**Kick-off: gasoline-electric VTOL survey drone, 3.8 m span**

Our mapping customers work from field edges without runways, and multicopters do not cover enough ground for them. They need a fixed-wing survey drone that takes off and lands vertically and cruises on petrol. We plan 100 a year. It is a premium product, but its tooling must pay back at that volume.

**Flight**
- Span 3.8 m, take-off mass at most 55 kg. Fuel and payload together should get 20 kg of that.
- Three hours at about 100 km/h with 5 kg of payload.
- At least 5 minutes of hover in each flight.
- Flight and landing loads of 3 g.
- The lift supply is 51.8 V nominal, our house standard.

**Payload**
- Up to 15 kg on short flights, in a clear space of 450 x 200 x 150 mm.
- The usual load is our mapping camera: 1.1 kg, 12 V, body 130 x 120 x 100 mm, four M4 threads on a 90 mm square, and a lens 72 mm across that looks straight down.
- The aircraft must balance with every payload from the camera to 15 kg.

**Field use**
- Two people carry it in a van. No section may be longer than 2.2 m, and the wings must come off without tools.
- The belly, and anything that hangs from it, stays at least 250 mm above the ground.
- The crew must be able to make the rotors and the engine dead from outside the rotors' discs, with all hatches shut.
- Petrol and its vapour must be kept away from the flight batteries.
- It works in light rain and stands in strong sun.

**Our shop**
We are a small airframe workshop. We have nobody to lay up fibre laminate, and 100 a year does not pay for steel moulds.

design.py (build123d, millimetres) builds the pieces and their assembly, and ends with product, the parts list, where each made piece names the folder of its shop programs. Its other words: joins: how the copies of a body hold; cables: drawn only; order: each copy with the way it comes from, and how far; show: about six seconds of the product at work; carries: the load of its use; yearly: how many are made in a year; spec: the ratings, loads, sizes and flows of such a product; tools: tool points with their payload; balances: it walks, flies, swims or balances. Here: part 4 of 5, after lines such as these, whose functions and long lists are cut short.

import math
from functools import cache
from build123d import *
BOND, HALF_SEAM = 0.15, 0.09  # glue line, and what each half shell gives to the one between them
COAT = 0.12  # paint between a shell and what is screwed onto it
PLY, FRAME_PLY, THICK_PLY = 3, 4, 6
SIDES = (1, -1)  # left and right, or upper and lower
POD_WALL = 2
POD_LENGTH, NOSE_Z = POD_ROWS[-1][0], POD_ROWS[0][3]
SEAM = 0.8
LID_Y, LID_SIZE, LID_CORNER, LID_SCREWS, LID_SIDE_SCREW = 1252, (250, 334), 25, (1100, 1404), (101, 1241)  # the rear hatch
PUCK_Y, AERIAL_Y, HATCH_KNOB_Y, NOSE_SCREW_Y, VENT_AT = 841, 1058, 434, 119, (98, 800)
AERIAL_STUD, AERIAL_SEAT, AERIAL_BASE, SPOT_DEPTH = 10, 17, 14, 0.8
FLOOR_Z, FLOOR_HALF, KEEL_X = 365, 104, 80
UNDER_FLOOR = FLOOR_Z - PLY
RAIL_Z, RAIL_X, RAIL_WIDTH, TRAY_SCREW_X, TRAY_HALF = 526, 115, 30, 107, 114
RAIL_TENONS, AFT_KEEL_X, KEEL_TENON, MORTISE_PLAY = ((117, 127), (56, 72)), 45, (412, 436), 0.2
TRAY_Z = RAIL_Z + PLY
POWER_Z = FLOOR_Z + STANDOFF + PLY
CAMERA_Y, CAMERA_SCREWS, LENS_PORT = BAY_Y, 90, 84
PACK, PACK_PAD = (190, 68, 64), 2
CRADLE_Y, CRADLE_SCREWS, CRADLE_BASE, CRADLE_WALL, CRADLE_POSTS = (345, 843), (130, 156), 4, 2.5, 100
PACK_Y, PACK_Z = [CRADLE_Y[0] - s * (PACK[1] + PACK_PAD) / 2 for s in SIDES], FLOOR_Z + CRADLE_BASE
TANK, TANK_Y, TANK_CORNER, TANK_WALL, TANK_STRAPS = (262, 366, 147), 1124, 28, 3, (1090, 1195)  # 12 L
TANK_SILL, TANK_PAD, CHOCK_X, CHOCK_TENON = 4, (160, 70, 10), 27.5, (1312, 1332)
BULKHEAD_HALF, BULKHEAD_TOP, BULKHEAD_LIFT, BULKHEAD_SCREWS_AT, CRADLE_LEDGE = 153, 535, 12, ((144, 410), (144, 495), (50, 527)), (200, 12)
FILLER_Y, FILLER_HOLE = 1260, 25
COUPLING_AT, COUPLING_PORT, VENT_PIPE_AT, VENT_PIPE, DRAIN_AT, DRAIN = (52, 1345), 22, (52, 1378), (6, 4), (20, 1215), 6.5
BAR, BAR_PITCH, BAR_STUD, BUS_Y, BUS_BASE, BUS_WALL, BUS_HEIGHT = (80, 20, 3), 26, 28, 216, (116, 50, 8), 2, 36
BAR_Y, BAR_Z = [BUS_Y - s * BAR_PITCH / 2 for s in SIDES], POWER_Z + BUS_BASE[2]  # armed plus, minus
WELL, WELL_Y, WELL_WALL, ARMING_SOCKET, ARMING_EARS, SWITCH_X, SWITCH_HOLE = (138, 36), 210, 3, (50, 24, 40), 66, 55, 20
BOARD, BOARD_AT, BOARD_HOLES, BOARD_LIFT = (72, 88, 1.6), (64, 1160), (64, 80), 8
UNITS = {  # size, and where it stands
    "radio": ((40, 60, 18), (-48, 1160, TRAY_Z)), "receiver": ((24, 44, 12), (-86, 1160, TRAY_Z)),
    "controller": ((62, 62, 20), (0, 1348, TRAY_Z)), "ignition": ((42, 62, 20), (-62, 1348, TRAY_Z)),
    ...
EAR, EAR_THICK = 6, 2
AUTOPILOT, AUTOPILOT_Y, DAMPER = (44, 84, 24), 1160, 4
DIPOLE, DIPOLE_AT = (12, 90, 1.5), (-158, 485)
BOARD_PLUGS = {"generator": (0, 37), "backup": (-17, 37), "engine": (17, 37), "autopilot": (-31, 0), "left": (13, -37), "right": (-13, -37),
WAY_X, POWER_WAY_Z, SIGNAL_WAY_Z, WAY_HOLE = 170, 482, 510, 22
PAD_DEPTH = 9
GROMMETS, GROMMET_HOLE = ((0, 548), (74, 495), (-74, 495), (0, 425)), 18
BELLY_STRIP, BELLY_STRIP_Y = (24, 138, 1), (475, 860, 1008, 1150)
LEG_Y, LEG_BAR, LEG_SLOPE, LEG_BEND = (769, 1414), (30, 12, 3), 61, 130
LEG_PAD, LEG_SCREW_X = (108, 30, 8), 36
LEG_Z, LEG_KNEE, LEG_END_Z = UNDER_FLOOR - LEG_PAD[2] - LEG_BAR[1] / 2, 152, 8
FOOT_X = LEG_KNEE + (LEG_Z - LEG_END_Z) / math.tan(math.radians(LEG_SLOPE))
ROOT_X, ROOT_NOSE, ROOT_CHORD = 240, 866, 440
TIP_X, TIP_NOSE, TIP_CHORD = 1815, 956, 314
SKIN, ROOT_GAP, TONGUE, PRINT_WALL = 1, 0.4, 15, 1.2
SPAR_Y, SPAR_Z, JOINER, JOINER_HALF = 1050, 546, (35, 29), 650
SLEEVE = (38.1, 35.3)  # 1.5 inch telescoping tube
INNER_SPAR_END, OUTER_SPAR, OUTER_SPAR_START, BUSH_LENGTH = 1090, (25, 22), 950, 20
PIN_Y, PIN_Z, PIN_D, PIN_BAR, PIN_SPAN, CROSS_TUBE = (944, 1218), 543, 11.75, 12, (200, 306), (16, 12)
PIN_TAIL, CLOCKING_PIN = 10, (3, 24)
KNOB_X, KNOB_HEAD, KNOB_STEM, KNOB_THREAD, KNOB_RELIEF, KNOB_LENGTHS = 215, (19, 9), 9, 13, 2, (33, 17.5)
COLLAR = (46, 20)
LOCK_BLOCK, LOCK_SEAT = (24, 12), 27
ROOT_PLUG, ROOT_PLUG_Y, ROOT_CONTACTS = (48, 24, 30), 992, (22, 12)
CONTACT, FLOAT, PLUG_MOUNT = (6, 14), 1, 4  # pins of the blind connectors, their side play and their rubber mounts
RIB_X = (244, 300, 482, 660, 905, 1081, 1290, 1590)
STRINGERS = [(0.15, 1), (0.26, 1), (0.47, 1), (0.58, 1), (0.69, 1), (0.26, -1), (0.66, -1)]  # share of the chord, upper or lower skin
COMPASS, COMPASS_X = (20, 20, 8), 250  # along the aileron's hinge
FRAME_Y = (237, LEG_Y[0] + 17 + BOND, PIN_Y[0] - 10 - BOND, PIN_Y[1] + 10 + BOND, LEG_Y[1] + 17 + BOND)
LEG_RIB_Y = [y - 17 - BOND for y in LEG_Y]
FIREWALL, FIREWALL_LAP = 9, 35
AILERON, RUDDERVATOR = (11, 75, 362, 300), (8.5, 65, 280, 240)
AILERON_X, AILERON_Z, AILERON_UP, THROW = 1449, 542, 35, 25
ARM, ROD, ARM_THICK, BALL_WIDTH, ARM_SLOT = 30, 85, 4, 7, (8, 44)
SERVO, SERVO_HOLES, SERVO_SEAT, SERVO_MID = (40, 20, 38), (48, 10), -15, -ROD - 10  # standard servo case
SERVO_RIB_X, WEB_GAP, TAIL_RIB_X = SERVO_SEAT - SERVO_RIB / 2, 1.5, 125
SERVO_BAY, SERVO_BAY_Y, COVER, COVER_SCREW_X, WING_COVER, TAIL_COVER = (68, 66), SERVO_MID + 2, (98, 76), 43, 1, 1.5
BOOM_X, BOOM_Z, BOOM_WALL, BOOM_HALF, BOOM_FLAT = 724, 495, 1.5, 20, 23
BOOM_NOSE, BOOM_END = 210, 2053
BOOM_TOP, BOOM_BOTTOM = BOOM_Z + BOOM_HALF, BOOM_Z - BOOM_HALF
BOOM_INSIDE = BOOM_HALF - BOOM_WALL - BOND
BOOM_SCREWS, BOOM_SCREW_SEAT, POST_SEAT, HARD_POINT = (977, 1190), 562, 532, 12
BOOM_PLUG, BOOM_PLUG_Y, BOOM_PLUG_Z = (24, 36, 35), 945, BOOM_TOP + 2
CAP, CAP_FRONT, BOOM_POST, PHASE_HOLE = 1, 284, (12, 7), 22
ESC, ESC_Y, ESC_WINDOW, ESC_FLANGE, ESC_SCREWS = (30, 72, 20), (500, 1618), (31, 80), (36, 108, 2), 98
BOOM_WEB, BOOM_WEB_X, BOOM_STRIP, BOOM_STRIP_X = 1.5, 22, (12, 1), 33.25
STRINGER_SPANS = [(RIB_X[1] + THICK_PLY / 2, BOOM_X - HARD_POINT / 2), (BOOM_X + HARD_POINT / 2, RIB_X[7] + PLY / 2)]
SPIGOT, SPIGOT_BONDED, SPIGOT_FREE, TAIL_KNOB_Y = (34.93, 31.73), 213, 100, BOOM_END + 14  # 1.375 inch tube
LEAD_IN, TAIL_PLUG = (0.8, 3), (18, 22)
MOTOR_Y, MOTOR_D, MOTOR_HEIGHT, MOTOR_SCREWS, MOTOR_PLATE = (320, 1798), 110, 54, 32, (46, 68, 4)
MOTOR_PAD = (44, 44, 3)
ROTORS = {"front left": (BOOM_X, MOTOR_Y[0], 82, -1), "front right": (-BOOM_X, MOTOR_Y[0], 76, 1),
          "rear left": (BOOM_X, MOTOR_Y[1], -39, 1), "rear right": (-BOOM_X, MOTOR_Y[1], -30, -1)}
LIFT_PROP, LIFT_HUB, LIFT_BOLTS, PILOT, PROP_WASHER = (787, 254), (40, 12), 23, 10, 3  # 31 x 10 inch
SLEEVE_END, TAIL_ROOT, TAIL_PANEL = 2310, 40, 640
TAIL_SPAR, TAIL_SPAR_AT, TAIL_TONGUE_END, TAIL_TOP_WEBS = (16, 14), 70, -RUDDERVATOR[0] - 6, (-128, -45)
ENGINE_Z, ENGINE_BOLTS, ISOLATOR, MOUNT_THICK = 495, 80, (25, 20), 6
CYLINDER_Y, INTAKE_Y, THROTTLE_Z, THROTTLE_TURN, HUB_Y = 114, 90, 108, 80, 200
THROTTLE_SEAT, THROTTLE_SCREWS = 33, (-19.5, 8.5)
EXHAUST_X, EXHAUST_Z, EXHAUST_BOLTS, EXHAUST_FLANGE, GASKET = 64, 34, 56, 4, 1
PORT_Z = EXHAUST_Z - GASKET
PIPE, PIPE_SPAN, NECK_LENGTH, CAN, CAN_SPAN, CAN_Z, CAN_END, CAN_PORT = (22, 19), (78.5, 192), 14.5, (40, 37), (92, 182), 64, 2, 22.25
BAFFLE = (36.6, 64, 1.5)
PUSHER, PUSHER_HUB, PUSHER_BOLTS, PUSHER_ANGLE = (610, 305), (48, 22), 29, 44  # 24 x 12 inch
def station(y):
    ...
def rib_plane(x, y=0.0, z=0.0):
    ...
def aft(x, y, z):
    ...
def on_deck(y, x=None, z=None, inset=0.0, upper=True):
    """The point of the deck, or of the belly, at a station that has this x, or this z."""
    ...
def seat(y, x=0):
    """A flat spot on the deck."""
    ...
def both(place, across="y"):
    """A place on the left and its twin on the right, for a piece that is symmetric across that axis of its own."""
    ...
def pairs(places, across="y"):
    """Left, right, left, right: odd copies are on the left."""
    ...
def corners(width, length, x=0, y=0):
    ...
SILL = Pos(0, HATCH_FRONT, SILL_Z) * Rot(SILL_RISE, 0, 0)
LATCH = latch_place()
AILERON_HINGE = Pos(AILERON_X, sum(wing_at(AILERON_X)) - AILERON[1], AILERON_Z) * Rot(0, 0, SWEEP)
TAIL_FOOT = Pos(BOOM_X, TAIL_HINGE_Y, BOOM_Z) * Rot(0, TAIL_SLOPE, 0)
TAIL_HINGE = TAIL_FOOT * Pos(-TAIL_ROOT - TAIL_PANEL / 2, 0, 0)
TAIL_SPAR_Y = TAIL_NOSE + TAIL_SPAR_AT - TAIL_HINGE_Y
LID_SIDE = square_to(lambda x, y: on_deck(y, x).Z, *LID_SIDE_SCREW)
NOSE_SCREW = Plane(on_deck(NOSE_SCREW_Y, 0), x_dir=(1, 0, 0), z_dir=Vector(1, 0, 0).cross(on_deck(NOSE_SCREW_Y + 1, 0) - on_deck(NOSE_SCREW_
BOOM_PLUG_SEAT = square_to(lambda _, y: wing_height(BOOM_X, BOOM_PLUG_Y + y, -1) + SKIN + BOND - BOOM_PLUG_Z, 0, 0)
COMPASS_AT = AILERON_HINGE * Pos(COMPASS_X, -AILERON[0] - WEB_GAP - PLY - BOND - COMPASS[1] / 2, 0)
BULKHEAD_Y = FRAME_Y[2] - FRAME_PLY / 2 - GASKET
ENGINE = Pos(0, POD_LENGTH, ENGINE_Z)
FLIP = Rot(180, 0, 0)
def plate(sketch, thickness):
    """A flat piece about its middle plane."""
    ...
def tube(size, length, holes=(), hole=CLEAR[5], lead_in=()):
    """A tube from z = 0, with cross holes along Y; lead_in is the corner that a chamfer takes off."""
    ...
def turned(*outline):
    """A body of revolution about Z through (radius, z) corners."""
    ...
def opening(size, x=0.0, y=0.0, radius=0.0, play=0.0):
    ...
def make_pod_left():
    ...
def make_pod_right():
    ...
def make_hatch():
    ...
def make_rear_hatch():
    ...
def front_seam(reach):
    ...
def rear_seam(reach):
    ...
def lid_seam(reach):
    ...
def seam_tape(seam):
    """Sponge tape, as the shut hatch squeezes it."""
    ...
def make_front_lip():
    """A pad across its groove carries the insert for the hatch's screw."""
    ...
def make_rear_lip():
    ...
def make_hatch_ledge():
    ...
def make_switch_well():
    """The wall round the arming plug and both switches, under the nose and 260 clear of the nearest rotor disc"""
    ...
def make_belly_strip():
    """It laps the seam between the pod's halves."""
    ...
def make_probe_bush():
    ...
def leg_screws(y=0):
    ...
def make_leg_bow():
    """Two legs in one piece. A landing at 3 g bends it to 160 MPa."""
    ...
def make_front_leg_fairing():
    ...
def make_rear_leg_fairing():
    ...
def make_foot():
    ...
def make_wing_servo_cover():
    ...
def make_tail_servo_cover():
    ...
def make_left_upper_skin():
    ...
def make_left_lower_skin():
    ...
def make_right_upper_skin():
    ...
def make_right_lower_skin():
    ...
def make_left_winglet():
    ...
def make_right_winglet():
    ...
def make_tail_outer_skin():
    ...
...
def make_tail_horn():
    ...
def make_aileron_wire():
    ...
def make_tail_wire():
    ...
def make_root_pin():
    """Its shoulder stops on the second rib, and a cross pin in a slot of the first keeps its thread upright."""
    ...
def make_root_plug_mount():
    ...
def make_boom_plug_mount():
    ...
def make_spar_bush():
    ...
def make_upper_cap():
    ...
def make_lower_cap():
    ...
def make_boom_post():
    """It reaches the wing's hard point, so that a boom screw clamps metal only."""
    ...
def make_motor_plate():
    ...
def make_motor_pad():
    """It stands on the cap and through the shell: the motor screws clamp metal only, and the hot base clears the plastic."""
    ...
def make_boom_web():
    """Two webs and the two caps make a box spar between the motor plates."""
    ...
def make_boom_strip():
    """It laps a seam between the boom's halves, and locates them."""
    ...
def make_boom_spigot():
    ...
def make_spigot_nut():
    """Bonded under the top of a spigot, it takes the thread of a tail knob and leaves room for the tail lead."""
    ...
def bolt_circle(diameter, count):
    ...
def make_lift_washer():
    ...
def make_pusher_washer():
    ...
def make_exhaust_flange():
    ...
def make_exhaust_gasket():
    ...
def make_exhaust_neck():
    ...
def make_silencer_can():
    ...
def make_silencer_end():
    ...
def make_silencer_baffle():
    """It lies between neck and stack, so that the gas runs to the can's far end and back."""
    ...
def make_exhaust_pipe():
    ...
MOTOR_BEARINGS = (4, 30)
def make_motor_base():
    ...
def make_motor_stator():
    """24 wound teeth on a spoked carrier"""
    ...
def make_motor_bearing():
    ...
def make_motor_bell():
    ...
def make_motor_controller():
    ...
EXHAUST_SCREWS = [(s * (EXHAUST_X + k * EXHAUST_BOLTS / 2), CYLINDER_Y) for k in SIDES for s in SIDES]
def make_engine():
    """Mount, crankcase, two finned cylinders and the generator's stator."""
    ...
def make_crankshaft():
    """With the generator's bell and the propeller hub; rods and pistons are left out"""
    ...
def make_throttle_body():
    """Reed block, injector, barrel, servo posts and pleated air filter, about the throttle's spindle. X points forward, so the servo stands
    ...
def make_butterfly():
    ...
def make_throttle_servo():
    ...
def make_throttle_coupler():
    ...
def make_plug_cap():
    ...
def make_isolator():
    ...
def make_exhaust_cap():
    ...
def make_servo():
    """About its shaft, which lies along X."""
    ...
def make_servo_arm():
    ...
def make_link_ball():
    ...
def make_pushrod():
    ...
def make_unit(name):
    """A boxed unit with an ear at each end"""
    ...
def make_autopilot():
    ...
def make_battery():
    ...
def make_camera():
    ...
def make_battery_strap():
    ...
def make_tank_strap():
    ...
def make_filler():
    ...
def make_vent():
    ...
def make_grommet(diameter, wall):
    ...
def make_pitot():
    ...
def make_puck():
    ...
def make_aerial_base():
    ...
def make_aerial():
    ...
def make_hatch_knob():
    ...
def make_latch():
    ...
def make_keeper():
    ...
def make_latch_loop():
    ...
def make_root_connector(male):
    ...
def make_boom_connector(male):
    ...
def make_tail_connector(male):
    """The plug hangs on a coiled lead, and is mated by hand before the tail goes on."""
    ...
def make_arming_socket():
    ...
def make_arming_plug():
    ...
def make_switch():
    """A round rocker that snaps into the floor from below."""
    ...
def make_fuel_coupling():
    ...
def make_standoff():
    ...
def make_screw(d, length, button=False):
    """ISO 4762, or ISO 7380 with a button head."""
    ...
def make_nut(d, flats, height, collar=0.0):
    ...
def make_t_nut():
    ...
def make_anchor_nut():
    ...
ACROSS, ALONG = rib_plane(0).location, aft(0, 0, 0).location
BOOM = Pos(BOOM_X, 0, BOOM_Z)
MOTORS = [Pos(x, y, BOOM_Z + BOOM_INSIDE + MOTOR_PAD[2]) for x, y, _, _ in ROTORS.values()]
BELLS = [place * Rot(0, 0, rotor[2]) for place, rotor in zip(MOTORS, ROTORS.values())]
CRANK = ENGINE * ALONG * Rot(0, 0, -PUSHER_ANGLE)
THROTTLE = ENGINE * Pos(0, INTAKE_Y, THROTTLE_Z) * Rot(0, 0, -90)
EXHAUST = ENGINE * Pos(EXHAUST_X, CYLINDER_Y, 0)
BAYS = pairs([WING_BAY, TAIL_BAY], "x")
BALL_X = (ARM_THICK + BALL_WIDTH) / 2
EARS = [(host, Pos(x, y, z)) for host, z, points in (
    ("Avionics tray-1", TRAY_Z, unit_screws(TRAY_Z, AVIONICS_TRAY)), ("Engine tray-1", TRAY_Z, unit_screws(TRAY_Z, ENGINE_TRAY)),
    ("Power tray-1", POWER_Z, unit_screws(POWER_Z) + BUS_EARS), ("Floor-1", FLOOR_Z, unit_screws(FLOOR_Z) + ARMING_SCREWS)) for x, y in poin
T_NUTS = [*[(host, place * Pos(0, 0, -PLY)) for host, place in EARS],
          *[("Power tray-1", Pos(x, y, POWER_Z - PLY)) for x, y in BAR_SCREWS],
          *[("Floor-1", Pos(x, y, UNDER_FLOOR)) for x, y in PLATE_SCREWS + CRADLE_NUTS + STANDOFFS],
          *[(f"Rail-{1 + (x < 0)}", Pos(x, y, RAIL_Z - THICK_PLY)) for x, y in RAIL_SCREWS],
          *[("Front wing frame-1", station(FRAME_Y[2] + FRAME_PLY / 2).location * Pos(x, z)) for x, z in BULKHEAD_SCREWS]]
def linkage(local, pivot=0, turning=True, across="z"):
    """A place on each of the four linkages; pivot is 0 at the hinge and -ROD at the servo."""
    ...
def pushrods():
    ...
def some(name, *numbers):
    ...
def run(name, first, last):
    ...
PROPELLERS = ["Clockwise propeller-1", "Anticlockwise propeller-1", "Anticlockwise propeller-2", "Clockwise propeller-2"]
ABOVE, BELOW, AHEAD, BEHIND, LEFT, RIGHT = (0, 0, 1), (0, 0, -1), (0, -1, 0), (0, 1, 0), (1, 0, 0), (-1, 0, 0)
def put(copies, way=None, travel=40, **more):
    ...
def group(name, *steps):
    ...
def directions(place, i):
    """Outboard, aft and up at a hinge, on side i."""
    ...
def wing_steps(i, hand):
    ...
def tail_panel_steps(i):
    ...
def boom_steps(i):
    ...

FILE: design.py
def rigging_steps():
    return [
        put("Joiner-1", LEFT, 950), wing_steps(1, "Left"), put("@wing 1", LEFT, 480), wing_steps(2, "Right"), put("@wing 2", RIGHT, 480),
        put([*run("Wing knob", 1, 4), *some("Joiner knob", 1, 2)], ABOVE, 70),
        boom_steps(1), put("@boom 1", BELOW, 80), boom_steps(2), put("@boom 2", BELOW, 80), put(some("Front boom screw", 1, 2), ABOVE, 120),
        put(run("Boom washer", 1, 4), BELOW), put([*some("Boom nut", 1, 2), *some("Rear boom screw", 1, 2)], BELOW, 100),
        group("tail", put("Tail top-1"), *[step for i in (1, 2) for step in (tail_panel_steps(i), put(f"@tail panel {i}", directions(TAIL_HINGE, i)[0]))]),
        put(some("Tail plug", 1, 2), BEHIND), put("@tail", BEHIND, 150), put(some("Tail knob", 1, 2), ABOVE, 70),
        group("packs", put("Battery cradle-1"), put(some("Battery", 1, 2), ABOVE, 110), put(some("Battery pad", 1, 2), ABOVE), put(some("Battery", 3, 4), ABOVE),
              put(some("Battery strap", 1, 2), in_place="tied")),
        put("@packs", ABOVE, 300), put(run("Cradle screw", 1, 4), ABOVE, 300),
        group("payload", put("Payload plate-1"), put("Camera-1", ABOVE), put(run("Camera screw", 1, 4), BELOW)), put("@payload", ABOVE, 320),
        put(run("Plate screw", 1, 4), ABOVE, 300),
        put("Rear hatch-1", ABOVE, 60), put(some("Hatch screw", 1, 2), ABOVE), *[put(f"Hatch screw-{k}", Plane(place).z_dir) for k, place in enumerate(both(LID_SIDE), 3)],
        group("hatch", put("Hatch-1"), put(some("Hatch rail", 1, 2), BELOW, 100), put("Hatch knob-1", ABOVE),
              *[put(f"Keeper-{i}", Plane(place).z_dir) for i, place in enumerate(both(LATCH), 1)]),
        put("@hatch", ABOVE, 200), put("Nose screw-1", Plane(NOSE_SCREW).z_dir), put(some("Latch loop", 1, 2), in_place="opened"),
        put(PROPELLERS, ABOVE), put(run("Lift washer", 1, 4), ABOVE), put(run("Lift screw", 1, 16), ABOVE),
        put("Pusher-1", BEHIND), put("Pusher washer-1", BEHIND), put(run("Pusher screw", 1, 6), BEHIND, 50), put("Arming plug-1", BELOW, 70)]


# ---------------------------------------------------------------- cables and hoses

RED, BLACK, SIGNAL, HOSE = "red plastic", "black rubber", "grey plastic", "yellow plastic"
BAR_LUG_X = BAR_STUD + 4.5  # where a lead meets the nut on its stud


def lead(d, finish, *route):
    """A cable along straight runs, with each corner rounded to a little over three diameters."""
    points = [Vector(p) for p in route]
    ways = [(b - a).normalized() for a, b in zip(points, points[1:])]
    through = [(points[0], ways[0])]
    for corner, before, after in zip(points[1:], ways, ways[1:]):
        reach = 3.2 * d * math.tan(math.radians(before.get_angle(after)) / 2)
        through += [(corner - before * reach, before), (corner + after * reach, after)]
    through.append((points[-1], ways[-1]))
    return {"d": d, "finish": finish, "through": [["airframe", list(point), list(way)] for point, way in through]}


def on_unit(name, x=0, y=0):
    size, at = UNITS[name]
    return at[0] + x, at[1] + y, at[2] + size[2]

def on_board(name):
    return BOARD_AT[0] + BOARD_PLUGS[name][0], BOARD_AT[1] + BOARD_PLUGS[name][1], TRAY_Z + BOARD_LIFT + BOARD[2]


def on_autopilot(x, y):
    return x, AUTOPILOT_Y + y, TRAY_Z + DAMPER + AUTOPILOT[2]


def arch(d, finish, start, end, level, *by):
    """A lead that rises from one plug, runs at a level, and comes down on another."""
    return lead(d, finish, start, (*start[:2], level), *by, (*end[:2], level), end)


def along_side(s, k):
    """The run of the k-th thin lead on one side, from the payload bay through its grommet to the avionics tray."""
    x, z = 4.4 * (k % 2) - 2.2, 4.4 * (k // 2) - 4.4
    return [(s * (across + x), y, level + z) for across, y, level in (
        (WAY_X, 740, SIGNAL_WAY_Z), (WAY_X, 946, SIGNAL_WAY_Z), (148, 966, SIGNAL_WAY_Z), (148, 1086, SIGNAL_WAY_Z), (140, 1096, 545))]


def from_nose(s, k):
    return [(s * (118 + 3 * k), 270, 468 + 2 * k), (s * (WAY_X - 10), 450, 486 + 4 * k), *along_side(s, k)]


def side_cables(s):
    """Everything from the bus bars and the servo board outward, on one side."""
    def wire(d, finish, *route):
        return lead(d, finish, *[(s * x, y, z) for x, y, z in route])
    inboard, outboard, x = ROOT_X - ROOT_PLUG[2], ROOT_X + ROOT_PLUG[2], BOOM_X
    plug_x, esc_z = BOOM_X - BOOM_PLUG[0] / 2, BOOM_Z - 9
    cables = []
    for fore, motor_y, esc_y in zip(SIDES, MOTOR_Y, ESC_Y):
        root_y, plug_y, socket_y = ROOT_PLUG_Y - 5 - fore * ROOT_CONTACTS[0] / 2, BOOM_PLUG_Y - 11 * fore, BOOM_PLUG_Y - fore * BOOM_PLUG[1] / 2
        for pole, finish, bar_y in zip(SIDES, (RED, BLACK), BAR_Y):  # 8 AWG, plus and minus side by side
            lug_z, way_x, way_z, z = BAR_Z + 18 + 3.2 * fore, WAY_X + 3.1 * pole, POWER_WAY_Z + 3.1 * fore, SPAR_Z - pole * ROOT_CONTACTS[1] / 2
            cables += [wire(6, finish, (BAR_STUD, bar_y, BAR_Z + 13 + 2.5 * fore), (55, bar_y, lug_z), (way_x - 35, bar_y, lug_z), (way_x - 35, 270, lug_z), (way_x, 450, way_z - 12),
                            (way_x, 740, way_z), (way_x, root_y, way_z), (way_x, root_y, z), (inboard, root_y, z)),
                       wire(6, finish, (outboard, root_y, z), (330, root_y, z), (450, plug_y, 544 - 3 * pole), (plug_x, plug_y, 544 - 3 * pole)),
                       wire(6, finish, (x + 9.5 * pole, socket_y, esc_z), (x + 11 * pole, esc_y + fore * ESC[1] / 2, esc_z))]
        cables.append(wire(3, SIGNAL, (x + 8, socket_y, BOOM_Z), (x + 17, socket_y - 15 * fore, BOOM_Z),
                           (x + 17, esc_y + 120 * fore, BOOM_Z), (x, esc_y + 80 * fore, esc_z), (x, esc_y + fore * ESC[1] / 2, esc_z)))
        for k in (-4.1, 0, 4.1):  # three phases, out through the underside and round to the motor's base
            cables.append(wire(4, BLACK, (x + k, esc_y - fore * ESC[1] / 2, esc_z + 4), (x + k, motor_y + k, esc_z + 4), (x + k, motor_y + k, 464), (x + 20, motor_y + k, 450),
                               (x + 52, motor_y + k, 452), (x + 70, motor_y + k, 480), (x + 66, motor_y + k, BOOM_TOP + 6), (x + 50, motor_y + k, BOOM_TOP + 6)))
    servo_in = [(AILERON_HINGE * Pos(-5 - SERVO[2] - gap, SERVO_MID, -4)).position for gap in (20, 0)]
    compass_in = [(COMPASS_AT * Pos(0, -COMPASS[1] / 2 - gap, 0)).position for gap in (30, 0)]
    tail_in = [(TAIL_HINGE * Pos(along, y, 0)).position for along, y in ((TAIL_PANEL / 2 + TAIL_ROOT, -42), (-36, -42), (-36, SERVO_MID + SERVO[0] / 2))]
    board, signal_y, jack_y = on_board("left" if s > 0 else "right"), ROOT_PLUG_Y + 17, BOOM_END + SPIGOT_FREE
    coil = [(x + 11 * i, jack_y + TAIL_PLUG[1] + 26 + 5 * k, BOOM_Z + 11 * j) for k, (i, j) in enumerate([(1, 1), (-1, 1), (-1, -1), (1, -1)] * 4)]
    return cables + [
        lead(5, SIGNAL, board, (*board[:2], 573), (board[0], 1085, 573), (s * 110, signal_y, 570), (s * 170, signal_y, SPAR_Z), (s * inboard, signal_y, SPAR_Z)),
        wire(3, SIGNAL, on_autopilot(17, -38), (17, 1122, 571), (17, 1075, 571), (110, signal_y + 5, 570), (170, signal_y + 5, SPAR_Z), (inboard, signal_y + 5, SPAR_Z)),
        wire(4, SIGNAL, (outboard, ROOT_PLUG_Y - 5, SPAR_Z), (330, ROOT_PLUG_Y - 5, SPAR_Z), (450, BOOM_PLUG_Y, 544), (plug_x, BOOM_PLUG_Y, 544)),
        wire(3, SIGNAL, (outboard, signal_y, SPAR_Z), (1305, signal_y, SPAR_Z), (1320, 1026, 536), (1335, 1042, 529), (1350, 1070, 529), *servo_in),
        wire(3, SIGNAL, (outboard, signal_y - 4, SPAR_Z), (1610, signal_y - 4, SPAR_Z), (1640, 1035, 529), (1665, 1070, 529), *compass_in),
        wire(3, SIGNAL, (x - 8, BOOM_PLUG_Y + BOOM_PLUG[1] / 2, 497), (x - 17, BOOM_PLUG_Y + 33, 497), (x - 17, 1500, 499), (x, 1700, 499),
             (x - 7, 1950, BOOM_Z), (x - 7, jack_y - TAIL_PLUG[1], BOOM_Z)),
        wire(3, SIGNAL, (x, jack_y + TAIL_PLUG[1], BOOM_Z), (x, jack_y + TAIL_PLUG[1] + 8, BOOM_Z), *coil, (x, SLEEVE_END, BOOM_Z), *tail_in)]


def pack_cables(s, y):
    """One series pair of packs: the link between them, plus through its fuse to the arming socket, and minus to its bar."""
    end, low, high, y = s * PACK[0] / 2, PACK_Z + 27, PACK_Z + 1.5 * PACK[2], y + 18 * s
    fuse, lug_z = on_unit("left fuse" if s > 0 else "right fuse", 0, 18), BAR_Z + 7
    return [lead(7, RED, (-end, y, low), (-s * 120, y, low), (-s * 120, y, high - 12), (-end, y, high - 12)),
            lead(7, RED, (end, y, high), (s * 118, y, high), (s * 110, fuse[1], 480), (*fuse[:2], 480), fuse),
            lead(7, RED, (fuse[0], 114, POWER_Z + 14), (fuse[0], 84, POWER_Z + 14), (s * 40, 84, 388), (s * 8, WELL_Y - ARMING_SOCKET[1] / 2, 395)),
            lead(7, BLACK, (end, y, low), (s * 128, y, low), (s * 128, y, lug_z), (s * 124, BAR_Y[1], lug_z), (s * BAR_LUG_X, BAR_Y[1], lug_z))]


def nose_cables():
    level, switch_z = POWER_Z + 14, UNDER_FLOOR + 22
    backup, engine = on_board("backup"), on_board("engine")
    return [
        *pack_cables(1, PACK_Y[0]), *pack_cables(-1, PACK_Y[1]),
        lead(8, RED, (-20, WELL_Y - ARMING_SOCKET[1] / 2, 385), (-90, 160, 388), (-88, 84, 388), (-90, 84, level), (-90, 122, level)),
        lead(8, RED, (-90, 162, level), (-90, BAR_Y[0], BAR_Z + 7), (-BAR_LUG_X, BAR_Y[0], BAR_Z + 7)),
        lead(4, RED, on_unit("backup", 12, 20), (12, 162, 492), (116, 180, 492), (116, 184, 404), (SWITCH_X, WELL_Y - 4, 404), (SWITCH_X, WELL_Y - 4, switch_z)),
        lead(4, RED, (SWITCH_X, WELL_Y + 4, switch_z), (SWITCH_X, WELL_Y + 4, 404), (116, 225, 404), *from_nose(1, 0), (106, 1096, 552), (106, 1180, 552),
             (*backup[:2], 566), backup),
        lead(3, RED, (-SWITCH_X, WELL_Y + 4, switch_z), (-SWITCH_X, WELL_Y + 4, 404), (-116, 225, 404), *from_nose(-1, 0), (-104, 1096, 552), (-104, 1180, 556),
             (-40, 1204, 573), (*engine[:2], 571), engine),
        lead(3, RED, (-SWITCH_X, WELL_Y - 4, switch_z), (-SWITCH_X, WELL_Y - 4, 404), (-120, 218, 404), *from_nose(-1, 1), (-108, 1100, 552), (-108, 1184, 556),
             (-20, 1228, 556), (-20, 1328, 562), on_unit("controller", -20, -20)),
        lead(3, SIGNAL, on_unit("monitor"), (-90, 142, 490), *from_nose(-1, 2), (-6, 1096, 545), (-6, AUTOPILOT_Y - AUTOPILOT[1] / 2, 545)),
        lead(3, SIGNAL, on_unit("airspeed", 0, 6), (90, 148, 490), *from_nose(1, 2), (6, 1096, 545), (6, AUTOPILOT_Y - AUTOPILOT[1] / 2, 545)),
        lead(4, "clear", (0, 30, NOSE_Z), (0, 55, NOSE_Z), (45, 75, 465), (94, 136, 465), on_unit("airspeed", 4, -6)),
        lead(4, "clear", (0, 25, NOSE_Z + 3), (0, 25, 440), (40, 80, 471), (86, 136, 471), on_unit("airspeed", -4, -6))]


def pod_cables():
    wall, tank_z = POD_LENGTH, FLOOR_Z + TANK[2] + 6
    top, low, payload = GROMMETS[0][1], GROMMETS[3][1], on_board("payload")
    puck, aerial = seat(PUCK_Y).position.Z - 16, seat(AERIAL_Y).position.Z - 17
    tray_end = UNITS["controller"][1][1] + UNITS["controller"][0][1] / 2
    return [
        arch(3, SIGNAL, on_autopilot(10, 0), on_board("autopilot"), 572), arch(3, SIGNAL, on_autopilot(-14, 0), on_unit("radio"), 570),
        arch(3, SIGNAL, on_autopilot(-14, 14), on_unit("receiver", 0, 14), 570), arch(3, SIGNAL, on_autopilot(0, 34), on_unit("controller", 0, -20), 568, (0, 1228, 557)),
        arch(4, RED, on_unit("regulator", 0, -22), on_board("generator"), 561, (62, 1228, 556)),
        arch(3, SIGNAL, on_unit("controller", -22, 0), on_unit("ignition", 14, 0), 560),
        *[lead(3, finish, (x + 8, tray_end, 538), (x + 8, 1408, 538), (x + 2, 1408, 440), (x, 1380, 425), on_unit("pump", x, 22)) for finish, x in ((RED, 10), (BLACK, 14))],
        lead(3, SIGNAL, (0, PUCK_Y, puck), (0, PUCK_Y, 560), (-150, 870, 545), (-WAY_X - 2.2, 905, SIGNAL_WAY_Z), *along_side(-1, 3)[1:], (-12, 1100, 549),
             (-12, AUTOPILOT_Y - AUTOPILOT[1] / 2, 549)),
        lead(2, BLACK, on_unit("receiver", 0, -16), (-86, 1144, 549), (-140, 1144, 545), (DIPOLE_AT[0], 1190, DIPOLE_AT[1]),
             (DIPOLE_AT[0], FRAME_Y[3] - FRAME_PLY / 2 - DIPOLE[2], DIPOLE_AT[1])),
        lead(2, BLACK, (0, AERIAL_Y, aerial), (0, AERIAL_Y, 568), (-48, 1138, 566), on_unit("radio", 0, -22)),
        lead(3, SIGNAL, (-65, CAMERA_Y, 440), (-110, CAMERA_Y, 440), *along_side(-1, 4), (-18, 1104, 553), (-18, AUTOPILOT_Y - AUTOPILOT[1] / 2, 553)),
        lead(3, RED, (65, CAMERA_Y, 440), (110, CAMERA_Y, 440), *along_side(1, 4), (payload[0], 1100, 562), (*payload[:2], 562), payload),
        lead(5, HOSE, (0, FILLER_Y + 20, tank_z), (0, 1300, tank_z), (-58, 1340, tank_z), on_unit("header", 0, -18)),
        arch(5, HOSE, on_unit("header", 0, 8), on_unit("pump", -8, 8), 455),
        lead(5, HOSE, on_unit("pump", 0, -18), (0, 1340, 490), (0, 1470, 490), (0, 1520, top + 3), (0, wall + 25, top + 3), (0, wall + INTAKE_Y - 42, ENGINE_Z + THROTTLE_Z - 48)),
        lead(7, HOSE, (*COUPLING_AT, UNDER_FLOOR + 26), (*COUPLING_AT, tank_z), (14, FILLER_Y + 14, tank_z)),
        lead(4, HOSE, (0, FILLER_Y, tank_z + 6), (0, FILLER_Y, 545), (82, 1280, 545), (82, 1280, 517), (82, VENT_PIPE_AT[1], 512), (*VENT_PIPE_AT, 440), (*VENT_PIPE_AT, FLOOR_Z + 10)),
        lead(3, BLACK, (10, tray_end, 542), (3.5, 1500, top - 2.5), (3.5, wall + 20, top - 2.5), (14, wall + 38, 565), (3, wall + 45, ENGINE_Z + THROTTLE_Z - 17)),
        lead(4, BLACK, (-10, tray_end, 542), (-2.5, 1500, top - 2.5), (-2.5, wall + 34, top - 2.5), (-17, wall + 50, 552), (-17, wall + INTAKE_Y - 25, 552)),
        lead(5, BLACK, (62, tray_end, 538), (62, 1412, 538), (0, 1500, low), (0, wall + 120, low), (0, wall + 153, ENGINE_Z - 27)),
        *[lead(5, BLACK, (-62 + 10 * s, tray_end, 540), (-62 + 10 * s, 1410, 540), (-40, 1460, 510), (s * 74, 1510, ENGINE_Z), (s * 74, wall + 24, ENGINE_Z), *by,
               (s * 150, wall + 62, ENGINE_Z - 12), (s * 150, wall + CYLINDER_Y - 10, ENGINE_Z))
          for s, by in ((1, []), (-1, [(-34, wall + 52, 578), (-80, wall + 56, 578)]))]]


def show():
    def move(seconds, rotors, pusher, throttle, roll, pitch, yaw=0):
        return {"move": {**{f"{name} rotor": rotors for name in ROTORS}, "pusher": pusher, "throttle": throttle,
                         "left aileron servo": roll - AILERON_UP, "right aileron servo": -roll,
                         "left ruddervator servo": pitch + yaw, "right ruddervator servo": pitch - yaw + THROW}, "seconds": seconds, "steady": True}
    return [move(0.8, 90, 0, 0, -20, 20), move(1.6, 1080, 180, 15, 0, 0), move(1.4, 1800, 1080, THROTTLE_TURN, 0, -15),
            move(1.1, 1980, 1980, 60, 20, 0, 20), move(1.1, 1980, 2880, 60, -15, 10, -10)]


if __name__ == "__main__":
    def at(places, piece):
        return [(place.location if isinstance(place, Plane) else place) * piece for place in places]

    def level(points, z, turn=Rot()):
        return [Pos(x, y, z) * turn for x, y in points]

    def ribs(x):
        return both(rib_plane(x), "z")

    m5_nut, m6_nut, washer = make_nut(5, 8, 4.7, 1.5), make_nut(6, 10, 5.2, 1.8), tube((12, 6.4), 1.6)
    mounts = [ENGINE * ALONG * Pos(x, y) for x, y in corners(ENGINE_BOLTS, ENGINE_BOLTS)]
    lengthwise, boom_floor = station(0).location, BOOM_Z - BOOM_INSIDE + CAP
    controller_screws = [(BOOM_X, y + s * ESC_SCREWS / 2) for y in ESC_Y for s in SIDES]
    cover_screws = [(bay * Pos(s * COVER_SCREW_X, 0, 0), cover) for s in SIDES for bay, cover in zip(BAYS, [WING_COVER] * 2 + [TAIL_COVER] * 2)]
    assembly = Compound(children=[
        make_pod_left(),  # Pod left-1
        make_pod_right(),  # Pod right-1
        make_hatch(),  # Hatch-1
        make_rear_hatch(),  # Rear hatch-1
        make_front_lip(),  # Front lip-1
        make_rear_lip(),  # Rear lip-1
        make_hatch_ledge(),  # Hatch ledge-1
        seam_tape(front_seam),  # Front tape-1
        seam_tape(rear_seam),  # Rear tape-1
        seam_tape(lid_seam),  # Ledge tape-1
        NOSE_SCREW * Pos(0, 0, COAT) * make_screw(4, 8, True),  # Nose screw-1
        *at([Pos(0, y, on_deck(y, BELLY_STRIP[0] / 2, inset=POD_WALL + 0.05, upper=False).Z + BELLY_STRIP[2] / 2) for y in BELLY_STRIP_Y], make_belly_strip()),  # Belly strip
        make_puck_pad(),  # Puck pad-1
        make_aerial_pad(),  # Aerial pad-1
        make_hatch_pad(),  # Hatch pad-1
        make_left_hatch_lug(),  # Left hatch lug-1
        make_right_hatch_lug(),  # Right hatch lug-1
        *at([seat(y) for y in LID_SCREWS] + both(LID_SIDE * Pos(0, 0, COAT)), make_screw(4, 8, True)),  # Hatch screw
        *at([Pos(0, y, pad_level(y)) * FLIP for y in LID_SCREWS] + [place * Pos(0, 0, -PAD_DEPTH) * FLIP for place in (*both(LID_SIDE), NOSE_SCREW)],
            turned((2, 0), (2.5, 0), (2.5, -6), (2, -6))),  # Insert
        *at(both(SILL * Pos(0, 0, -SEAM - PLY / 2), "z"), make_sill()),  # Sill
        *at(both(SILL * Pos(0, 0, PLY / 2 - SEAM), "z"), make_hatch_rail()),  # Hatch rail
        *at(both(LATCH, "x"), make_latch()),  # Latch
        *at(both(LATCH, "x"), make_keeper()),  # Keeper
        *at(both(LATCH * Pos(0, 0, 3), "x"), make_latch_loop()),  # Latch loop
        station(FRAME_Y[0]) * make_nose_frame(),  # Nose frame-1
        station(FRAME_Y[1]) * make_bay_frame(),  # Bay frame-1
        station(FRAME_Y[2]) * make_front_wing_frame(),  # Front wing frame-1
        station(FRAME_Y[3]) * make_rear_wing_frame(),  # Rear wing frame-1
        station(FRAME_Y[4]) * make_aft_frame(),  # Aft frame-1
        station(POD_LENGTH - FIREWALL / 2) * make_firewall(),  # Firewall-1
        make_firewall_collar(),  # Firewall collar-1
        make_left_fairing_plug(),  # Left fairing plug-1
        make_right_fairing_plug(),  # Right fairing plug-1
        *at(ribs(AFT_KEEL_X), make_aft_keel()),  # Aft keel
        station(BULKHEAD_Y - PLY / 2) * make_bulkhead(),  # Bulkhead-1
        station(BULKHEAD_Y + GASKET / 2) * make_bulkhead_gasket(),  # Bulkhead gasket-1
        aft(0, BULKHEAD_Y + TANK_PAD[2] / 2 + BOND, FLOOR_Z + TANK[2] / 2) * make_tank_pad(),  # Tank pad-1
        aft(0, BULKHEAD_Y - PLY - THICK_PLY / 2, PACK_Z + 0.3 + CRADLE_LEDGE[1] / 2) * make_cradle_ledge(),  # Cradle ledge-1
        *at([station(BULKHEAD_Y - PLY).location * Pos(x, z) for x, z in BULKHEAD_SCREWS], make_screw(4, 12, True)),  # Bulkhead screw
        *at([aft(x, FRAME_Y[2] - FRAME_PLY / 2, z) for x, z in CABLE_WAYS], make_grommet(WAY_HOLE, FRAME_PLY)),  # Frame grommet
        *at(ribs(CHOCK_X), make_tank_chock()),  # Tank chock
        *at([aft(x, POD_LENGTH - FIREWALL, z) for x, z in GROMMETS], make_grommet(GROMMET_HOLE, FIREWALL)),  # Grommet
        Pos(0, 0, FLOOR_Z - PLY / 2) * make_floor(),  # Floor-1
        *at(ribs(KEEL_X), make_bay_keel()),  # Bay keel
        *at(ribs(KEEL_X), make_tank_keel()),  # Tank keel
        *at(both(Pos(0, 0, RAIL_Z - THICK_PLY / 2), "z"), make_rail()),  # Rail
        Pos(0, 0, POWER_Z - PLY / 2) * make_power_tray(),  # Power tray-1
        *at(level(STANDOFFS, FLOOR_Z), make_standoff()),  # Standoff
        *at(level(STANDOFFS, POWER_Z), make_screw(4, 10, True)),  # Standoff screw
        Pos(0, 0, RAIL_Z + PLY / 2) * make_avionics_tray(),  # Avionics tray-1
        Pos(0, 0, RAIL_Z + PLY / 2) * make_engine_tray(),  # Engine tray-1
        *at([place for _, place in T_NUTS], make_t_nut()),  # T-nut
        *at([place * Pos(0, 0, EAR_THICK) for _, place in EARS], make_screw(4, 8, True)),  # Ear screw
        *at(level(RAIL_SCREWS, TRAY_Z), make_screw(4, 12, True)),  # Tray screw
        Pos(0, 0, FLOOR_Z + EAR_THICK / 2) * make_payload_plate(),  # Payload plate-1
        *at(level(PLATE_SCREWS, FLOOR_Z + EAR_THICK), make_screw(4, 8, True)),  # Plate screw
        Pos(0, CAMERA_Y, FLOOR_Z + EAR_THICK) * make_camera(),  # Camera-1
        *at(level(corners(CAMERA_SCREWS, CAMERA_SCREWS, 0, CAMERA_Y), FLOOR_Z, FLIP), make_screw(4, 8, True)),  # Camera screw
        *at([Pos(0, y, 0) for y in LEG_Y], make_leg_bow()),  # Leg bow
        *at(pairs([Pos(FOOT_X, y, 0) for y in LEG_Y]), make_foot()),  # Foot
        *at([Pos(0, y, UNDER_FLOOR - LEG_PAD[2] / 2) for y in LEG_Y], make_leg_pad()),  # Leg pad
        station(LEG_RIB_Y[0]) * make_front_leg_rib(),  # Front leg rib-1
        station(LEG_RIB_Y[1]) * make_rear_leg_rib(),  # Rear leg rib-1
        make_front_leg_fairing(),  # Front leg fairing-1
        make_rear_leg_fairing(),  # Rear leg fairing-1
        *at([p for y in LEG_Y for p in level(leg_screws(y), LEG_Z - LEG_BAR[1] / 2, FLIP)], make_screw(6, 20)),  # Leg screw
        *at(ribs(ROOT_X - THICK_PLY / 2), make_stub_rib()),  # Stub rib
        rib_plane(-ROOT_X, SPAR_Y, SPAR_Z) * make_centre_sleeve(),  # Centre sleeve-1
        *at([rib_plane(-ROOT_X, y, PIN_Z) for y in PIN_Y], make_cross_tube()),  # Cross tube
        *at(both(rib_plane(KNOB_X, SPAR_Y, SPAR_Z), "x"), make_lock_block()),  # Lock block
        *at(pairs([Pos(KNOB_X, y, PIN_Z + CROSS_TUBE[0] / 2) for y in PIN_Y]), make_wing_knob()),  # Wing knob
        *at(both(Pos(KNOB_X, SPAR_Y, SPAR_Z + LOCK_SEAT)), make_joiner_knob()),  # Joiner knob
        rib_plane(-JOINER_HALF, SPAR_Y, SPAR_Z) * make_joiner(),  # Joiner-1
        *at(both(rib_plane(ROOT_X, ROOT_PLUG_Y, SPAR_Z)), make_root_connector(False)),  # Root socket
        *at(both(rib_plane(ROOT_X, ROOT_PLUG_Y, SPAR_Z)), make_root_connector(True)),  # Root plug
        *at(both(rib_plane(RIB_X[0] + (THICK_PLY + PLUG_MOUNT) / 2, ROOT_PLUG_Y, SPAR_Z)), make_root_plug_mount()),  # Root plug mount
        aft(0, 0, NOSE_Z) * make_probe_bush(),  # Probe bush-1
        aft(0, 0, NOSE_Z) * make_pitot(),  # Pitot-1
        seat(PUCK_Y) * make_puck(),  # Puck-1
        seat(AERIAL_Y) * make_aerial_base(),  # Aerial base-1
        seat(AERIAL_Y) * make_aerial(),  # Aerial-1
        *at([Pos(0, PUCK_Y, pad_level(PUCK_Y)) * FLIP, Pos(0, AERIAL_Y, pad_level(LID_SCREWS[0])) * FLIP], make_nut(AERIAL_STUD, 16, 5)),  # Aerial nut
        seat(HATCH_KNOB_Y) * make_hatch_knob(),  # Hatch knob-1
        aft(DIPOLE_AT[0], FRAME_Y[3] - (FRAME_PLY + DIPOLE[2]) / 2, DIPOLE_AT[1]) * plate(opening(DIPOLE, radius=2), DIPOLE[2]),  # Dipole-1
        seat(VENT_AT[1], VENT_AT[0]) * make_vent(),  # Vent-1
        Pos(0, TANK_Y, FLOOR_Z + TANK[2] / 2) * make_tank(),  # Tank-1
        Pos(0, FILLER_Y, FLOOR_Z + TANK[2]) * make_filler(),  # Filler-1
        Pos(*COUPLING_AT, UNDER_FLOOR) * make_fuel_coupling(),  # Fuel coupling-1
        Pos(*COUPLING_AT, FLOOR_Z) * make_nut(AERIAL_STUD, 16, 5),  # Coupling nut-1
        Pos(*VENT_PIPE_AT, FLOOR_Z + 10) * FLIP * tube(VENT_PIPE, 56),  # Vent pipe-1
        *at([Pos(0, y, FLOOR_Z) * lengthwise for y in TANK_STRAPS], make_tank_strap()),  # Tank strap
        Pos(0, CRADLE_Y[0], FLOOR_Z) * make_battery_cradle(),  # Battery cradle-1
        *at(level(CRADLE_NUTS[:4], PACK_Z), make_screw(4, 10, True)),  # Cradle screw
        *at([Pos(0, y, PACK_Z + k * (PACK[2] + PACK_PAD)) for k in range(2) for y in PACK_Y], make_battery()),  # Battery
        *at([Pos(0, y, PACK_Z + PACK[2] + PACK_PAD / 2) for y in PACK_Y], make_battery_pad()),  # Battery pad
        *at([Pos(0, y, FLOOR_Z) * lengthwise for y in PACK_Y], make_battery_strap()),  # Battery strap
        Pos(0, 0, POWER_Z) * make_bus_base(),  # Bus base-1
        Pos(0, 0, POWER_Z) * make_bus_cover(),  # Bus cover-1
        *at([Pos(0, y, BAR_Z + BAR[2] / 2) for y in BAR_Y], make_bus_bar()),  # Bus bar
        *at(level(BAR_SCREWS, BAR_Z + BAR[2]), make_screw(4, 16)),  # Bar screw
        *at(level(BAR_STUDS, BAR_Z, FLIP), make_screw(5, 16)),  # Stud screw
        *at(level(BAR_STUDS, BAR_Z + BAR[2]), m5_nut),  # Stud nut
        *at([Pos(UNITS[name][1]) for name in ("left fuse", "right fuse")], make_unit("left fuse")),  # Pack fuse
        Pos(UNITS["monitor"][1]) * make_unit("monitor"),  # Pack monitor-1
        make_switch_well(),  # Switch well-1
        Pos(0, WELL_Y, FLOOR_Z) * make_arming_socket(),  # Arming socket-1
        Pos(0, WELL_Y, FLOOR_Z) * make_arming_plug(),  # Arming plug-1
        Pos(*SWITCHES[0], UNDER_FLOOR) * make_switch(),  # Master switch-1
        Pos(*SWITCHES[1], UNDER_FLOOR) * make_switch(),  # Engine switch-1
        Pos(0, AUTOPILOT_Y, TRAY_Z + DAMPER / 2) * make_damper_pad(),  # Damper pad-1
        Pos(0, AUTOPILOT_Y, TRAY_Z + DAMPER) * make_autopilot(),  # Autopilot-1
        Pos(*BOARD_AT, TRAY_Z + BOARD_LIFT) * make_servo_board(),  # Servo board-1
        *at(level(BOARD_SCREWS, TRAY_Z), tube((6, 3.2), BOARD_LIFT)),  # Spacer
        *at(level(BOARD_SCREWS, TRAY_Z + BOARD_LIFT + BOARD[2]), make_screw(3, 18, True)),  # Board screw
        *at(level(BOARD_SCREWS, RAIL_Z, FLIP), make_nut(3, 5.5, 2.4, 1.6)),  # Board nut
        Pos(UNITS["radio"][1]) * make_unit("radio"),  # Radio-1
        Pos(UNITS["receiver"][1]) * make_unit("receiver"),  # Receiver-1
        Pos(UNITS["controller"][1]) * make_unit("controller"),  # Engine controller-1
        Pos(UNITS["ignition"][1]) * make_unit("ignition"),  # Ignition-1
        Pos(UNITS["regulator"][1]) * make_unit("regulator"),  # Regulator-1
        Pos(UNITS["pump"][1]) * make_unit("pump"),  # Fuel pump-1
        Pos(UNITS["header"][1]) * make_unit("header"),  # Header tank-1
        Pos(UNITS["backup"][1]) * make_unit("backup"),  # Backup battery-1
        Pos(UNITS["airspeed"][1]) * make_unit("airspeed"),  # Airspeed sensor-1
        make_left_upper_skin(),  # Left upper skin-1
        make_left_lower_skin(),  # Left lower skin-1
        make_right_upper_skin(),  # Right upper skin-1
        make_right_lower_skin(),  # Right lower skin-1
        make_left_winglet(),  # Left winglet-1
        make_right_winglet(),  # Right winglet-1
        *at(ribs(RIB_X[0]), make_wing_rib_a()),  # Wing rib A
        *at(ribs(RIB_X[1]), make_wing_rib_b()),  # Wing rib B
        *at(ribs(RIB_X[2]), make_wing_rib_c()),  # Wing rib C
        *at(ribs(RIB_X[3]), make_wing_rib_d()),  # Wing rib D
        *at(ribs(RIB_X[4]), make_wing_rib_e()),  # Wing rib E
        *at(ribs(RIB_X[5]), make_wing_rib_f()),  # Wing rib F
        *at(ribs(RIB_X[6]), make_wing_rib_g()),  # Wing rib G
        *at(ribs(RIB_X[7]), make_wing_rib_h()),  # Wing rib H
        *at(ribs(BOOM_X), make_hard_point()),  # Hard point
        *at(both(AILERON_HINGE * Pos(-AILERON[3], 0, 0) * ACROSS, "z"), make_inner_hinge_rib()),  # Inner hinge rib
        *at(both(AILERON_HINGE * Pos(SERVO_RIB_X, 0, 0) * ACROSS, "z"), make_wing_servo_rib()),  # Wing servo rib
        *at(both(AILERON_HINGE * Pos(AILERON[3], 0, 0) * ACROSS, "z"), make_outer_hinge_rib()),  # Outer hinge rib
        *at(both(AILERON_HINGE * station(-AILERON[0] - WEB_GAP - PLY / 2).location, "z"), make_wing_web()),  # Wing web
        *at(both(rib_plane(ROOT_X + ROOT_GAP, SPAR_Y, SPAR_Z)), tube(SLEEVE, INNER_SPAR_END - ROOT_X)),  # Inner spar
        *at(both(rib_plane(OUTER_SPAR_START, SPAR_Y, SPAR_Z)), tube(OUTER_SPAR, TIP_X - OUTER_SPAR_START)),  # Outer spar
        *at(pairs([rib_plane(x, SPAR_Y, SPAR_Z) for x in (OUTER_SPAR_START, INNER_SPAR_END - BUSH_LENGTH)]), make_spar_bush()),  # Spar bush

        *at(pairs([rib_plane(PIN_SPAN[0], y, PIN_Z) for y in PIN_Y], "x"), make_root_pin()),  # Root pin
        *at(pairs([aft(RIB_X[0], y - CLOCKING_PIN[1] / 2, PIN_Z) for y in PIN_Y]), tube((CLOCKING_PIN[0], 1.8), CLOCKING_PIN[1])),  # Clocking pin
        *at(pairs([stringer_place(STRINGER_SPANS[0], *row) for row in STRINGERS], "z"), make_inner_stringer()),  # Inner stringer
        *at(pairs([stringer_place(STRINGER_SPANS[1], *row) for row in STRINGERS], "z"), make_outer_stringer()),  # Outer stringer
        *at(both(station(SPAR_Y), "z"), make_inner_spar_cap()),  # Inner spar cap
        *at(both(station(SPAR_Y), "z"), make_middle_spar_cap()),  # Middle spar cap
        *at(both(station(SPAR_Y), "z"), make_outer_spar_cap()),  # Outer spar cap
        *at(both(Plane(NOSE_TUBE_ENDS[0], x_dir=ABOVE, z_dir=NOSE_TUBE_ENDS[1] - NOSE_TUBE_ENDS[0])), make_nose_tube()),  # Nose tube
        *at(both(COMPASS_AT, "x"), plate(opening(COMPASS, radius=2), COMPASS[2])),  # Compass
        *at(linkage(Pos())[:2], make_aileron()),  # Aileron
        *at(linkage(ACROSS)[:2], make_aileron_horn()),  # Aileron horn
        *at(linkage(ACROSS)[:2], make_aileron_wire()),  # Aileron wire
        *at(linkage(Pos())[2:], make_ruddervator()),  # Ruddervator
        *at(linkage(ACROSS)[2:], make_tail_horn()),  # Tail horn
        *at(linkage(ACROSS)[2:], make_tail_wire()),  # Tail wire
        *at(linkage(Pos(), -ROD, False), make_servo()),  # Servo
        *at(linkage(Pos(), -ROD, across="y"), make_servo_arm()),  # Servo arm
        *at([p for y, z in corners(*SERVO_HOLES, SERVO_MID) for p in linkage(Pos(SERVO_SEAT + 2.5, y, z) * ACROSS, 0, False, "y")], make_screw(3, 6)),  # Servo screw
        *at([bay * Pos(0, 0, -WING_COVER / 2) for bay in BAYS[:2]], make_wing_servo_cover()),  # Wing servo cover
        *at(both(TAIL_HINGE, "x"), make_tail_servo_cover()),  # Tail servo cover
        *at([place * Pos(0, 0, -cover) * FLIP for place, cover in cover_screws], make_screw(3, 6, True)),  # Cover screw
        *at(pairs(level(controller_screws, boom_floor)) + [place * Pos(0, 0, SKIN) for place, _ in cover_screws], make_anchor_nut()),  # Anchor nut
        *at(pushrods(), make_pushrod()),  # Pushrod
        *at([p for pivot in (0, -ROD) for p in linkage(Pos(BALL_X, 0, -ARM) * ACROSS, pivot)], make_link_ball()),  # Link ball
        *at([p for pivot in (0, -ROD) for p in linkage(Pos(BALL_X + BALL_WIDTH / 2, 0, -ARM) * ACROSS, pivot, across="y")], make_screw(3, 12)),  # Link screw
        *at(both(BOOM, "x"), make_boom_top()),  # Boom top
        *at(both(BOOM * Rot(0, 180, 0), "x"), make_boom_bottom()),  # Boom bottom
        *at(both(BOOM * Pos(0, 0, BOOM_INSIDE - CAP / 2), "x"), make_upper_cap()),  # Upper cap
        *at(both(BOOM * Pos(0, 0, CAP / 2 - BOOM_INSIDE), "x"), make_lower_cap()),  # Lower cap
        *at(pairs([Pos(BOOM_X, y, BOOM_BOTTOM) for y in BOOM_SCREWS]), make_boom_post()),  # Boom post
        *at(both(Pos(BOOM_X, 0, 0), "x"), make_front_saddle()),  # Front saddle
        *at(both(Pos(BOOM_X, 0, 0), "x"), make_rear_saddle()),  # Rear saddle
        *at(both(Pos(BOOM_X, BOOM_PLUG_Y, BOOM_PLUG_Z), "x"), make_boom_connector(False)),  # Boom socket
        *at(both(Pos(BOOM_X, BOOM_PLUG_Y, BOOM_PLUG_Z), "x"), make_boom_connector(True)),  # Boom plug
        *at(both(Pos(BOOM_X, BOOM_PLUG_Y, BOOM_PLUG_Z) * BOOM_PLUG_SEAT * Pos(0, 0, PLUG_MOUNT / 2), "x"), make_boom_plug_mount()),  # Boom plug mount
        *at(pairs([rib_plane(BOOM_X + s * BOOM_WEB_X, 0, BOOM_Z) for s in SIDES], "z"), make_boom_web()),  # Boom web
        *at(pairs([rib_plane(BOOM_X + s * BOOM_STRIP_X, 0, BOOM_Z) for s in SIDES], "z"), make_boom_strip()),  # Boom strip
        *at(both(Pos(BOOM_X, BOOM_SCREWS[0], BOOM_SCREW_SEAT)), make_screw(6, 100)),  # Front boom screw
        *at(both(Pos(BOOM_X, BOOM_SCREWS[1], BOOM_BOTTOM - 1.6) * FLIP), make_screw(6, 80)),  # Rear boom screw
        *at(pairs([Pos(BOOM_X, y, BOOM_BOTTOM) * FLIP for y in BOOM_SCREWS]), tube((18, 6.4), 1.6)),  # Boom washer
        *at(both(Pos(BOOM_X, BOOM_SCREWS[0], BOOM_BOTTOM - 1.6) * FLIP), m6_nut),  # Boom nut
        *at(pairs([Pos(BOOM_X, y, BOOM_BOTTOM) for y in ESC_Y]), make_motor_controller()),  # Motor controller
        *at(pairs(level(controller_screws, BOOM_BOTTOM - ESC_FLANGE[2], FLIP)), make_screw(3, 8, True)),  # Controller screw
        *at(pairs([Pos(BOOM_X, y, BOOM_BOTTOM) for y in MOTOR_Y]), make_grommet(PHASE_HOLE, boom_floor - BOOM_BOTTOM)),  # Boom grommet
        *at(pairs([BOOM * Pos(0, y, BOOM_INSIDE - CAP - MOTOR_PLATE[2] / 2) for y in MOTOR_Y]), make_motor_plate()),  # Motor plate
        *at([m * Pos(0, 0, -MOTOR_PAD[2] / 2) for m in MOTORS], make_motor_pad()),  # Motor pad
        *at([m * p for m in MOTORS for p in level(corners(MOTOR_SCREWS, MOTOR_SCREWS), -MOTOR_PAD[2] - CAP - MOTOR_PLATE[2], FLIP)], make_screw(4, 16)),  # Motor screw
        *at(MOTORS, make_motor_base()),  # Motor base
        *at(MOTORS, make_motor_stator()),  # Motor stator
        *at([m * Pos(0, 0, z) for m in MOTORS for z in MOTOR_BEARINGS], make_motor_bearing()),  # Motor bearing
        *at(BELLS, make_motor_bell()),  # Motor bell
        *at([b * Pos(0, 0, MOTOR_HEIGHT) for b in BELLS[::3]], make_lift_propeller(-1)),  # Clockwise propeller
        *at([b * Pos(0, 0, MOTOR_HEIGHT) for b in BELLS[1:3]], make_lift_propeller(1)),  # Anticlockwise propeller
        *at([b * Pos(0, 0, MOTOR_HEIGHT + LIFT_HUB[1] + PROP_WASHER / 2) for b in BELLS], make_lift_washer()),  # Lift washer
        *at([b * p for b in BELLS for p in level(bolt_circle(LIFT_BOLTS, 4), MOTOR_HEIGHT + LIFT_HUB[1] + PROP_WASHER)], make_screw(4, 25)),  # Lift screw
        *at(both(aft(BOOM_X, BOOM_END - SPIGOT_BONDED, BOOM_Z)), make_boom_spigot()),  # Boom spigot
        *at(both(aft(BOOM_X, BOOM_END + SPIGOT_FREE, BOOM_Z)), make_tail_connector(False)),  # Tail jack
        *at(both(aft(BOOM_X, BOOM_END + SPIGOT_FREE, BOOM_Z)), make_tail_connector(True)),  # Tail plug
        *at(both(aft(BOOM_X, BOOM_END + ROOT_GAP, BOOM_Z)), make_tail_sleeve()),  # Tail sleeve
        *at(both(aft(BOOM_X, TAIL_KNOB_Y, BOOM_Z)), make_sleeve_collar()),  # Sleeve collar
        *at(both(BOOM * Pos(0, TAIL_KNOB_Y, COLLAR[0] / 2)), make_tail_knob()),  # Tail knob
        *at(both(station(TAIL_KNOB_Y).location * Pos(BOOM_X, BOOM_Z), "x"), make_spigot_nut()),  # Spigot nut
        *at(both(TAIL_FOOT, "z"), make_tail_socket()),  # Tail socket
        make_tail_top(),  # Tail top-1
        *at(both(TAIL_HINGE, "x"), make_tail_outer_skin()),  # Tail outer skin
        *at(both(TAIL_HINGE, "x"), make_tail_inner_skin()),  # Tail inner skin
        *at(both(TAIL_HINGE * Pos(-TAIL_PANEL / 2 - 2, TAIL_SPAR_Y, 0) * ACROSS), tube(TAIL_SPAR, TAIL_PANEL + 4)),  # Tail spar
        *at(both(TAIL_HINGE * Pos(TONGUE + 1 - TAIL_PANEL / 2, TAIL_NOSE_TUBE_Y, 0) * ACROSS), make_tail_nose_tube()),  # Tail nose tube
        *at(pairs([TAIL_HINGE * Pos(s * TAIL_RIB_X, 0, 0) * ACROSS for s in SIDES], "z"), make_tail_rib()),  # Tail rib
        *at(pairs([TAIL_HINGE * Pos(s * RUDDERVATOR[3], 0, 0) * ACROSS for s in SIDES], "z"), make_tail_hinge_rib()),  # Tail hinge rib
        *at(both(TAIL_HINGE * Pos(SERVO_RIB_X, 0, 0) * ACROSS, "z"), make_tail_servo_rib()),  # Tail servo rib
        *at(both(TAIL_HINGE * station(-RUDDERVATOR[0] - WEB_GAP - PLY / 2).location, "z"), make_tail_web()),  # Tail web
        *at(mounts, make_isolator()),  # Isolator
        *at([m * Pos(0, 0, -FIREWALL) * FLIP for m in mounts], washer),  # Firewall washer
        *at([m * p for p in (Pos(0, 0, -FIREWALL - 1.6) * FLIP, Pos(0, 0, ISOLATOR[1] + MOUNT_THICK)) for m in mounts], m6_nut),  # Engine nut
        ENGINE * make_engine(),  # Engine-1
        CRANK * make_crankshaft(),  # Crankshaft-1
        *at(both(ENGINE * Pos(142, CYLINDER_Y, 0) * ACROSS), make_plug_cap()),  # Plug cap
        THROTTLE * make_throttle_body(),  # Throttle body-1
        THROTTLE * make_butterfly(),  # Butterfly-1
        THROTTLE * make_throttle_servo(),  # Throttle servo-1
        THROTTLE * make_throttle_coupler(),  # Throttle coupler-1
        *at([THROTTLE * Pos(THROTTLE_SEAT + 2, 0, z) * ACROSS for z in THROTTLE_SCREWS], make_screw(2, 6)),  # Throttle screw
        *at(both(EXHAUST * Pos(0, 0, PORT_Z + GASKET / 2)), make_exhaust_gasket()),  # Exhaust gasket
        *at(both(EXHAUST * Pos(0, 0, EXHAUST_Z + EXHAUST_FLANGE / 2)), make_exhaust_flange()),  # Exhaust flange
        *at(both(EXHAUST * Pos(0, 0, EXHAUST_Z + 1)), make_exhaust_neck()),  # Exhaust neck
        *at(both(ENGINE * Pos(EXHAUST_X, CAN_SPAN[0], CAN_Z) * ALONG), make_silencer_can()),  # Silencer can
        *at(pairs([ENGINE * Pos(EXHAUST_X, y + s * CAN_END / 2, CAN_Z) * ALONG for y, s in zip(CAN_SPAN, SIDES)]), make_silencer_end()),  # Silencer end
        *at(both(ENGINE * Pos(EXHAUST_X, CAN_SPAN[0] + CAN_END + BAFFLE[1] / 2, CAN_Z)), make_silencer_baffle()),  # Silencer baffle
        *at(both(EXHAUST * Pos(0, 0, PIPE_SPAN[0])), make_exhaust_pipe()),  # Exhaust pipe
        *at(both(EXHAUST * Pos(0, 0, PIPE_SPAN[1])), make_exhaust_cap()),  # Exhaust cap
        *at([ENGINE * p for p in level(EXHAUST_SCREWS, EXHAUST_Z + EXHAUST_FLANGE)], make_screw(5, 12)),  # Exhaust screw
        CRANK * Pos(0, 0, HUB_Y + PUSHER_HUB[1]) * FLIP * make_pusher(),  # Pusher-1
        CRANK * Pos(0, 0, HUB_Y + PUSHER_HUB[1] + PROP_WASHER / 2) * make_pusher_washer(),  # Pusher washer-1
        *at([CRANK * p for p in level(bolt_circle(PUSHER_BOLTS, 6), HUB_Y + PUSHER_HUB[1] + PROP_WASHER)], make_screw(5, 35)),  # Pusher screw
    ])
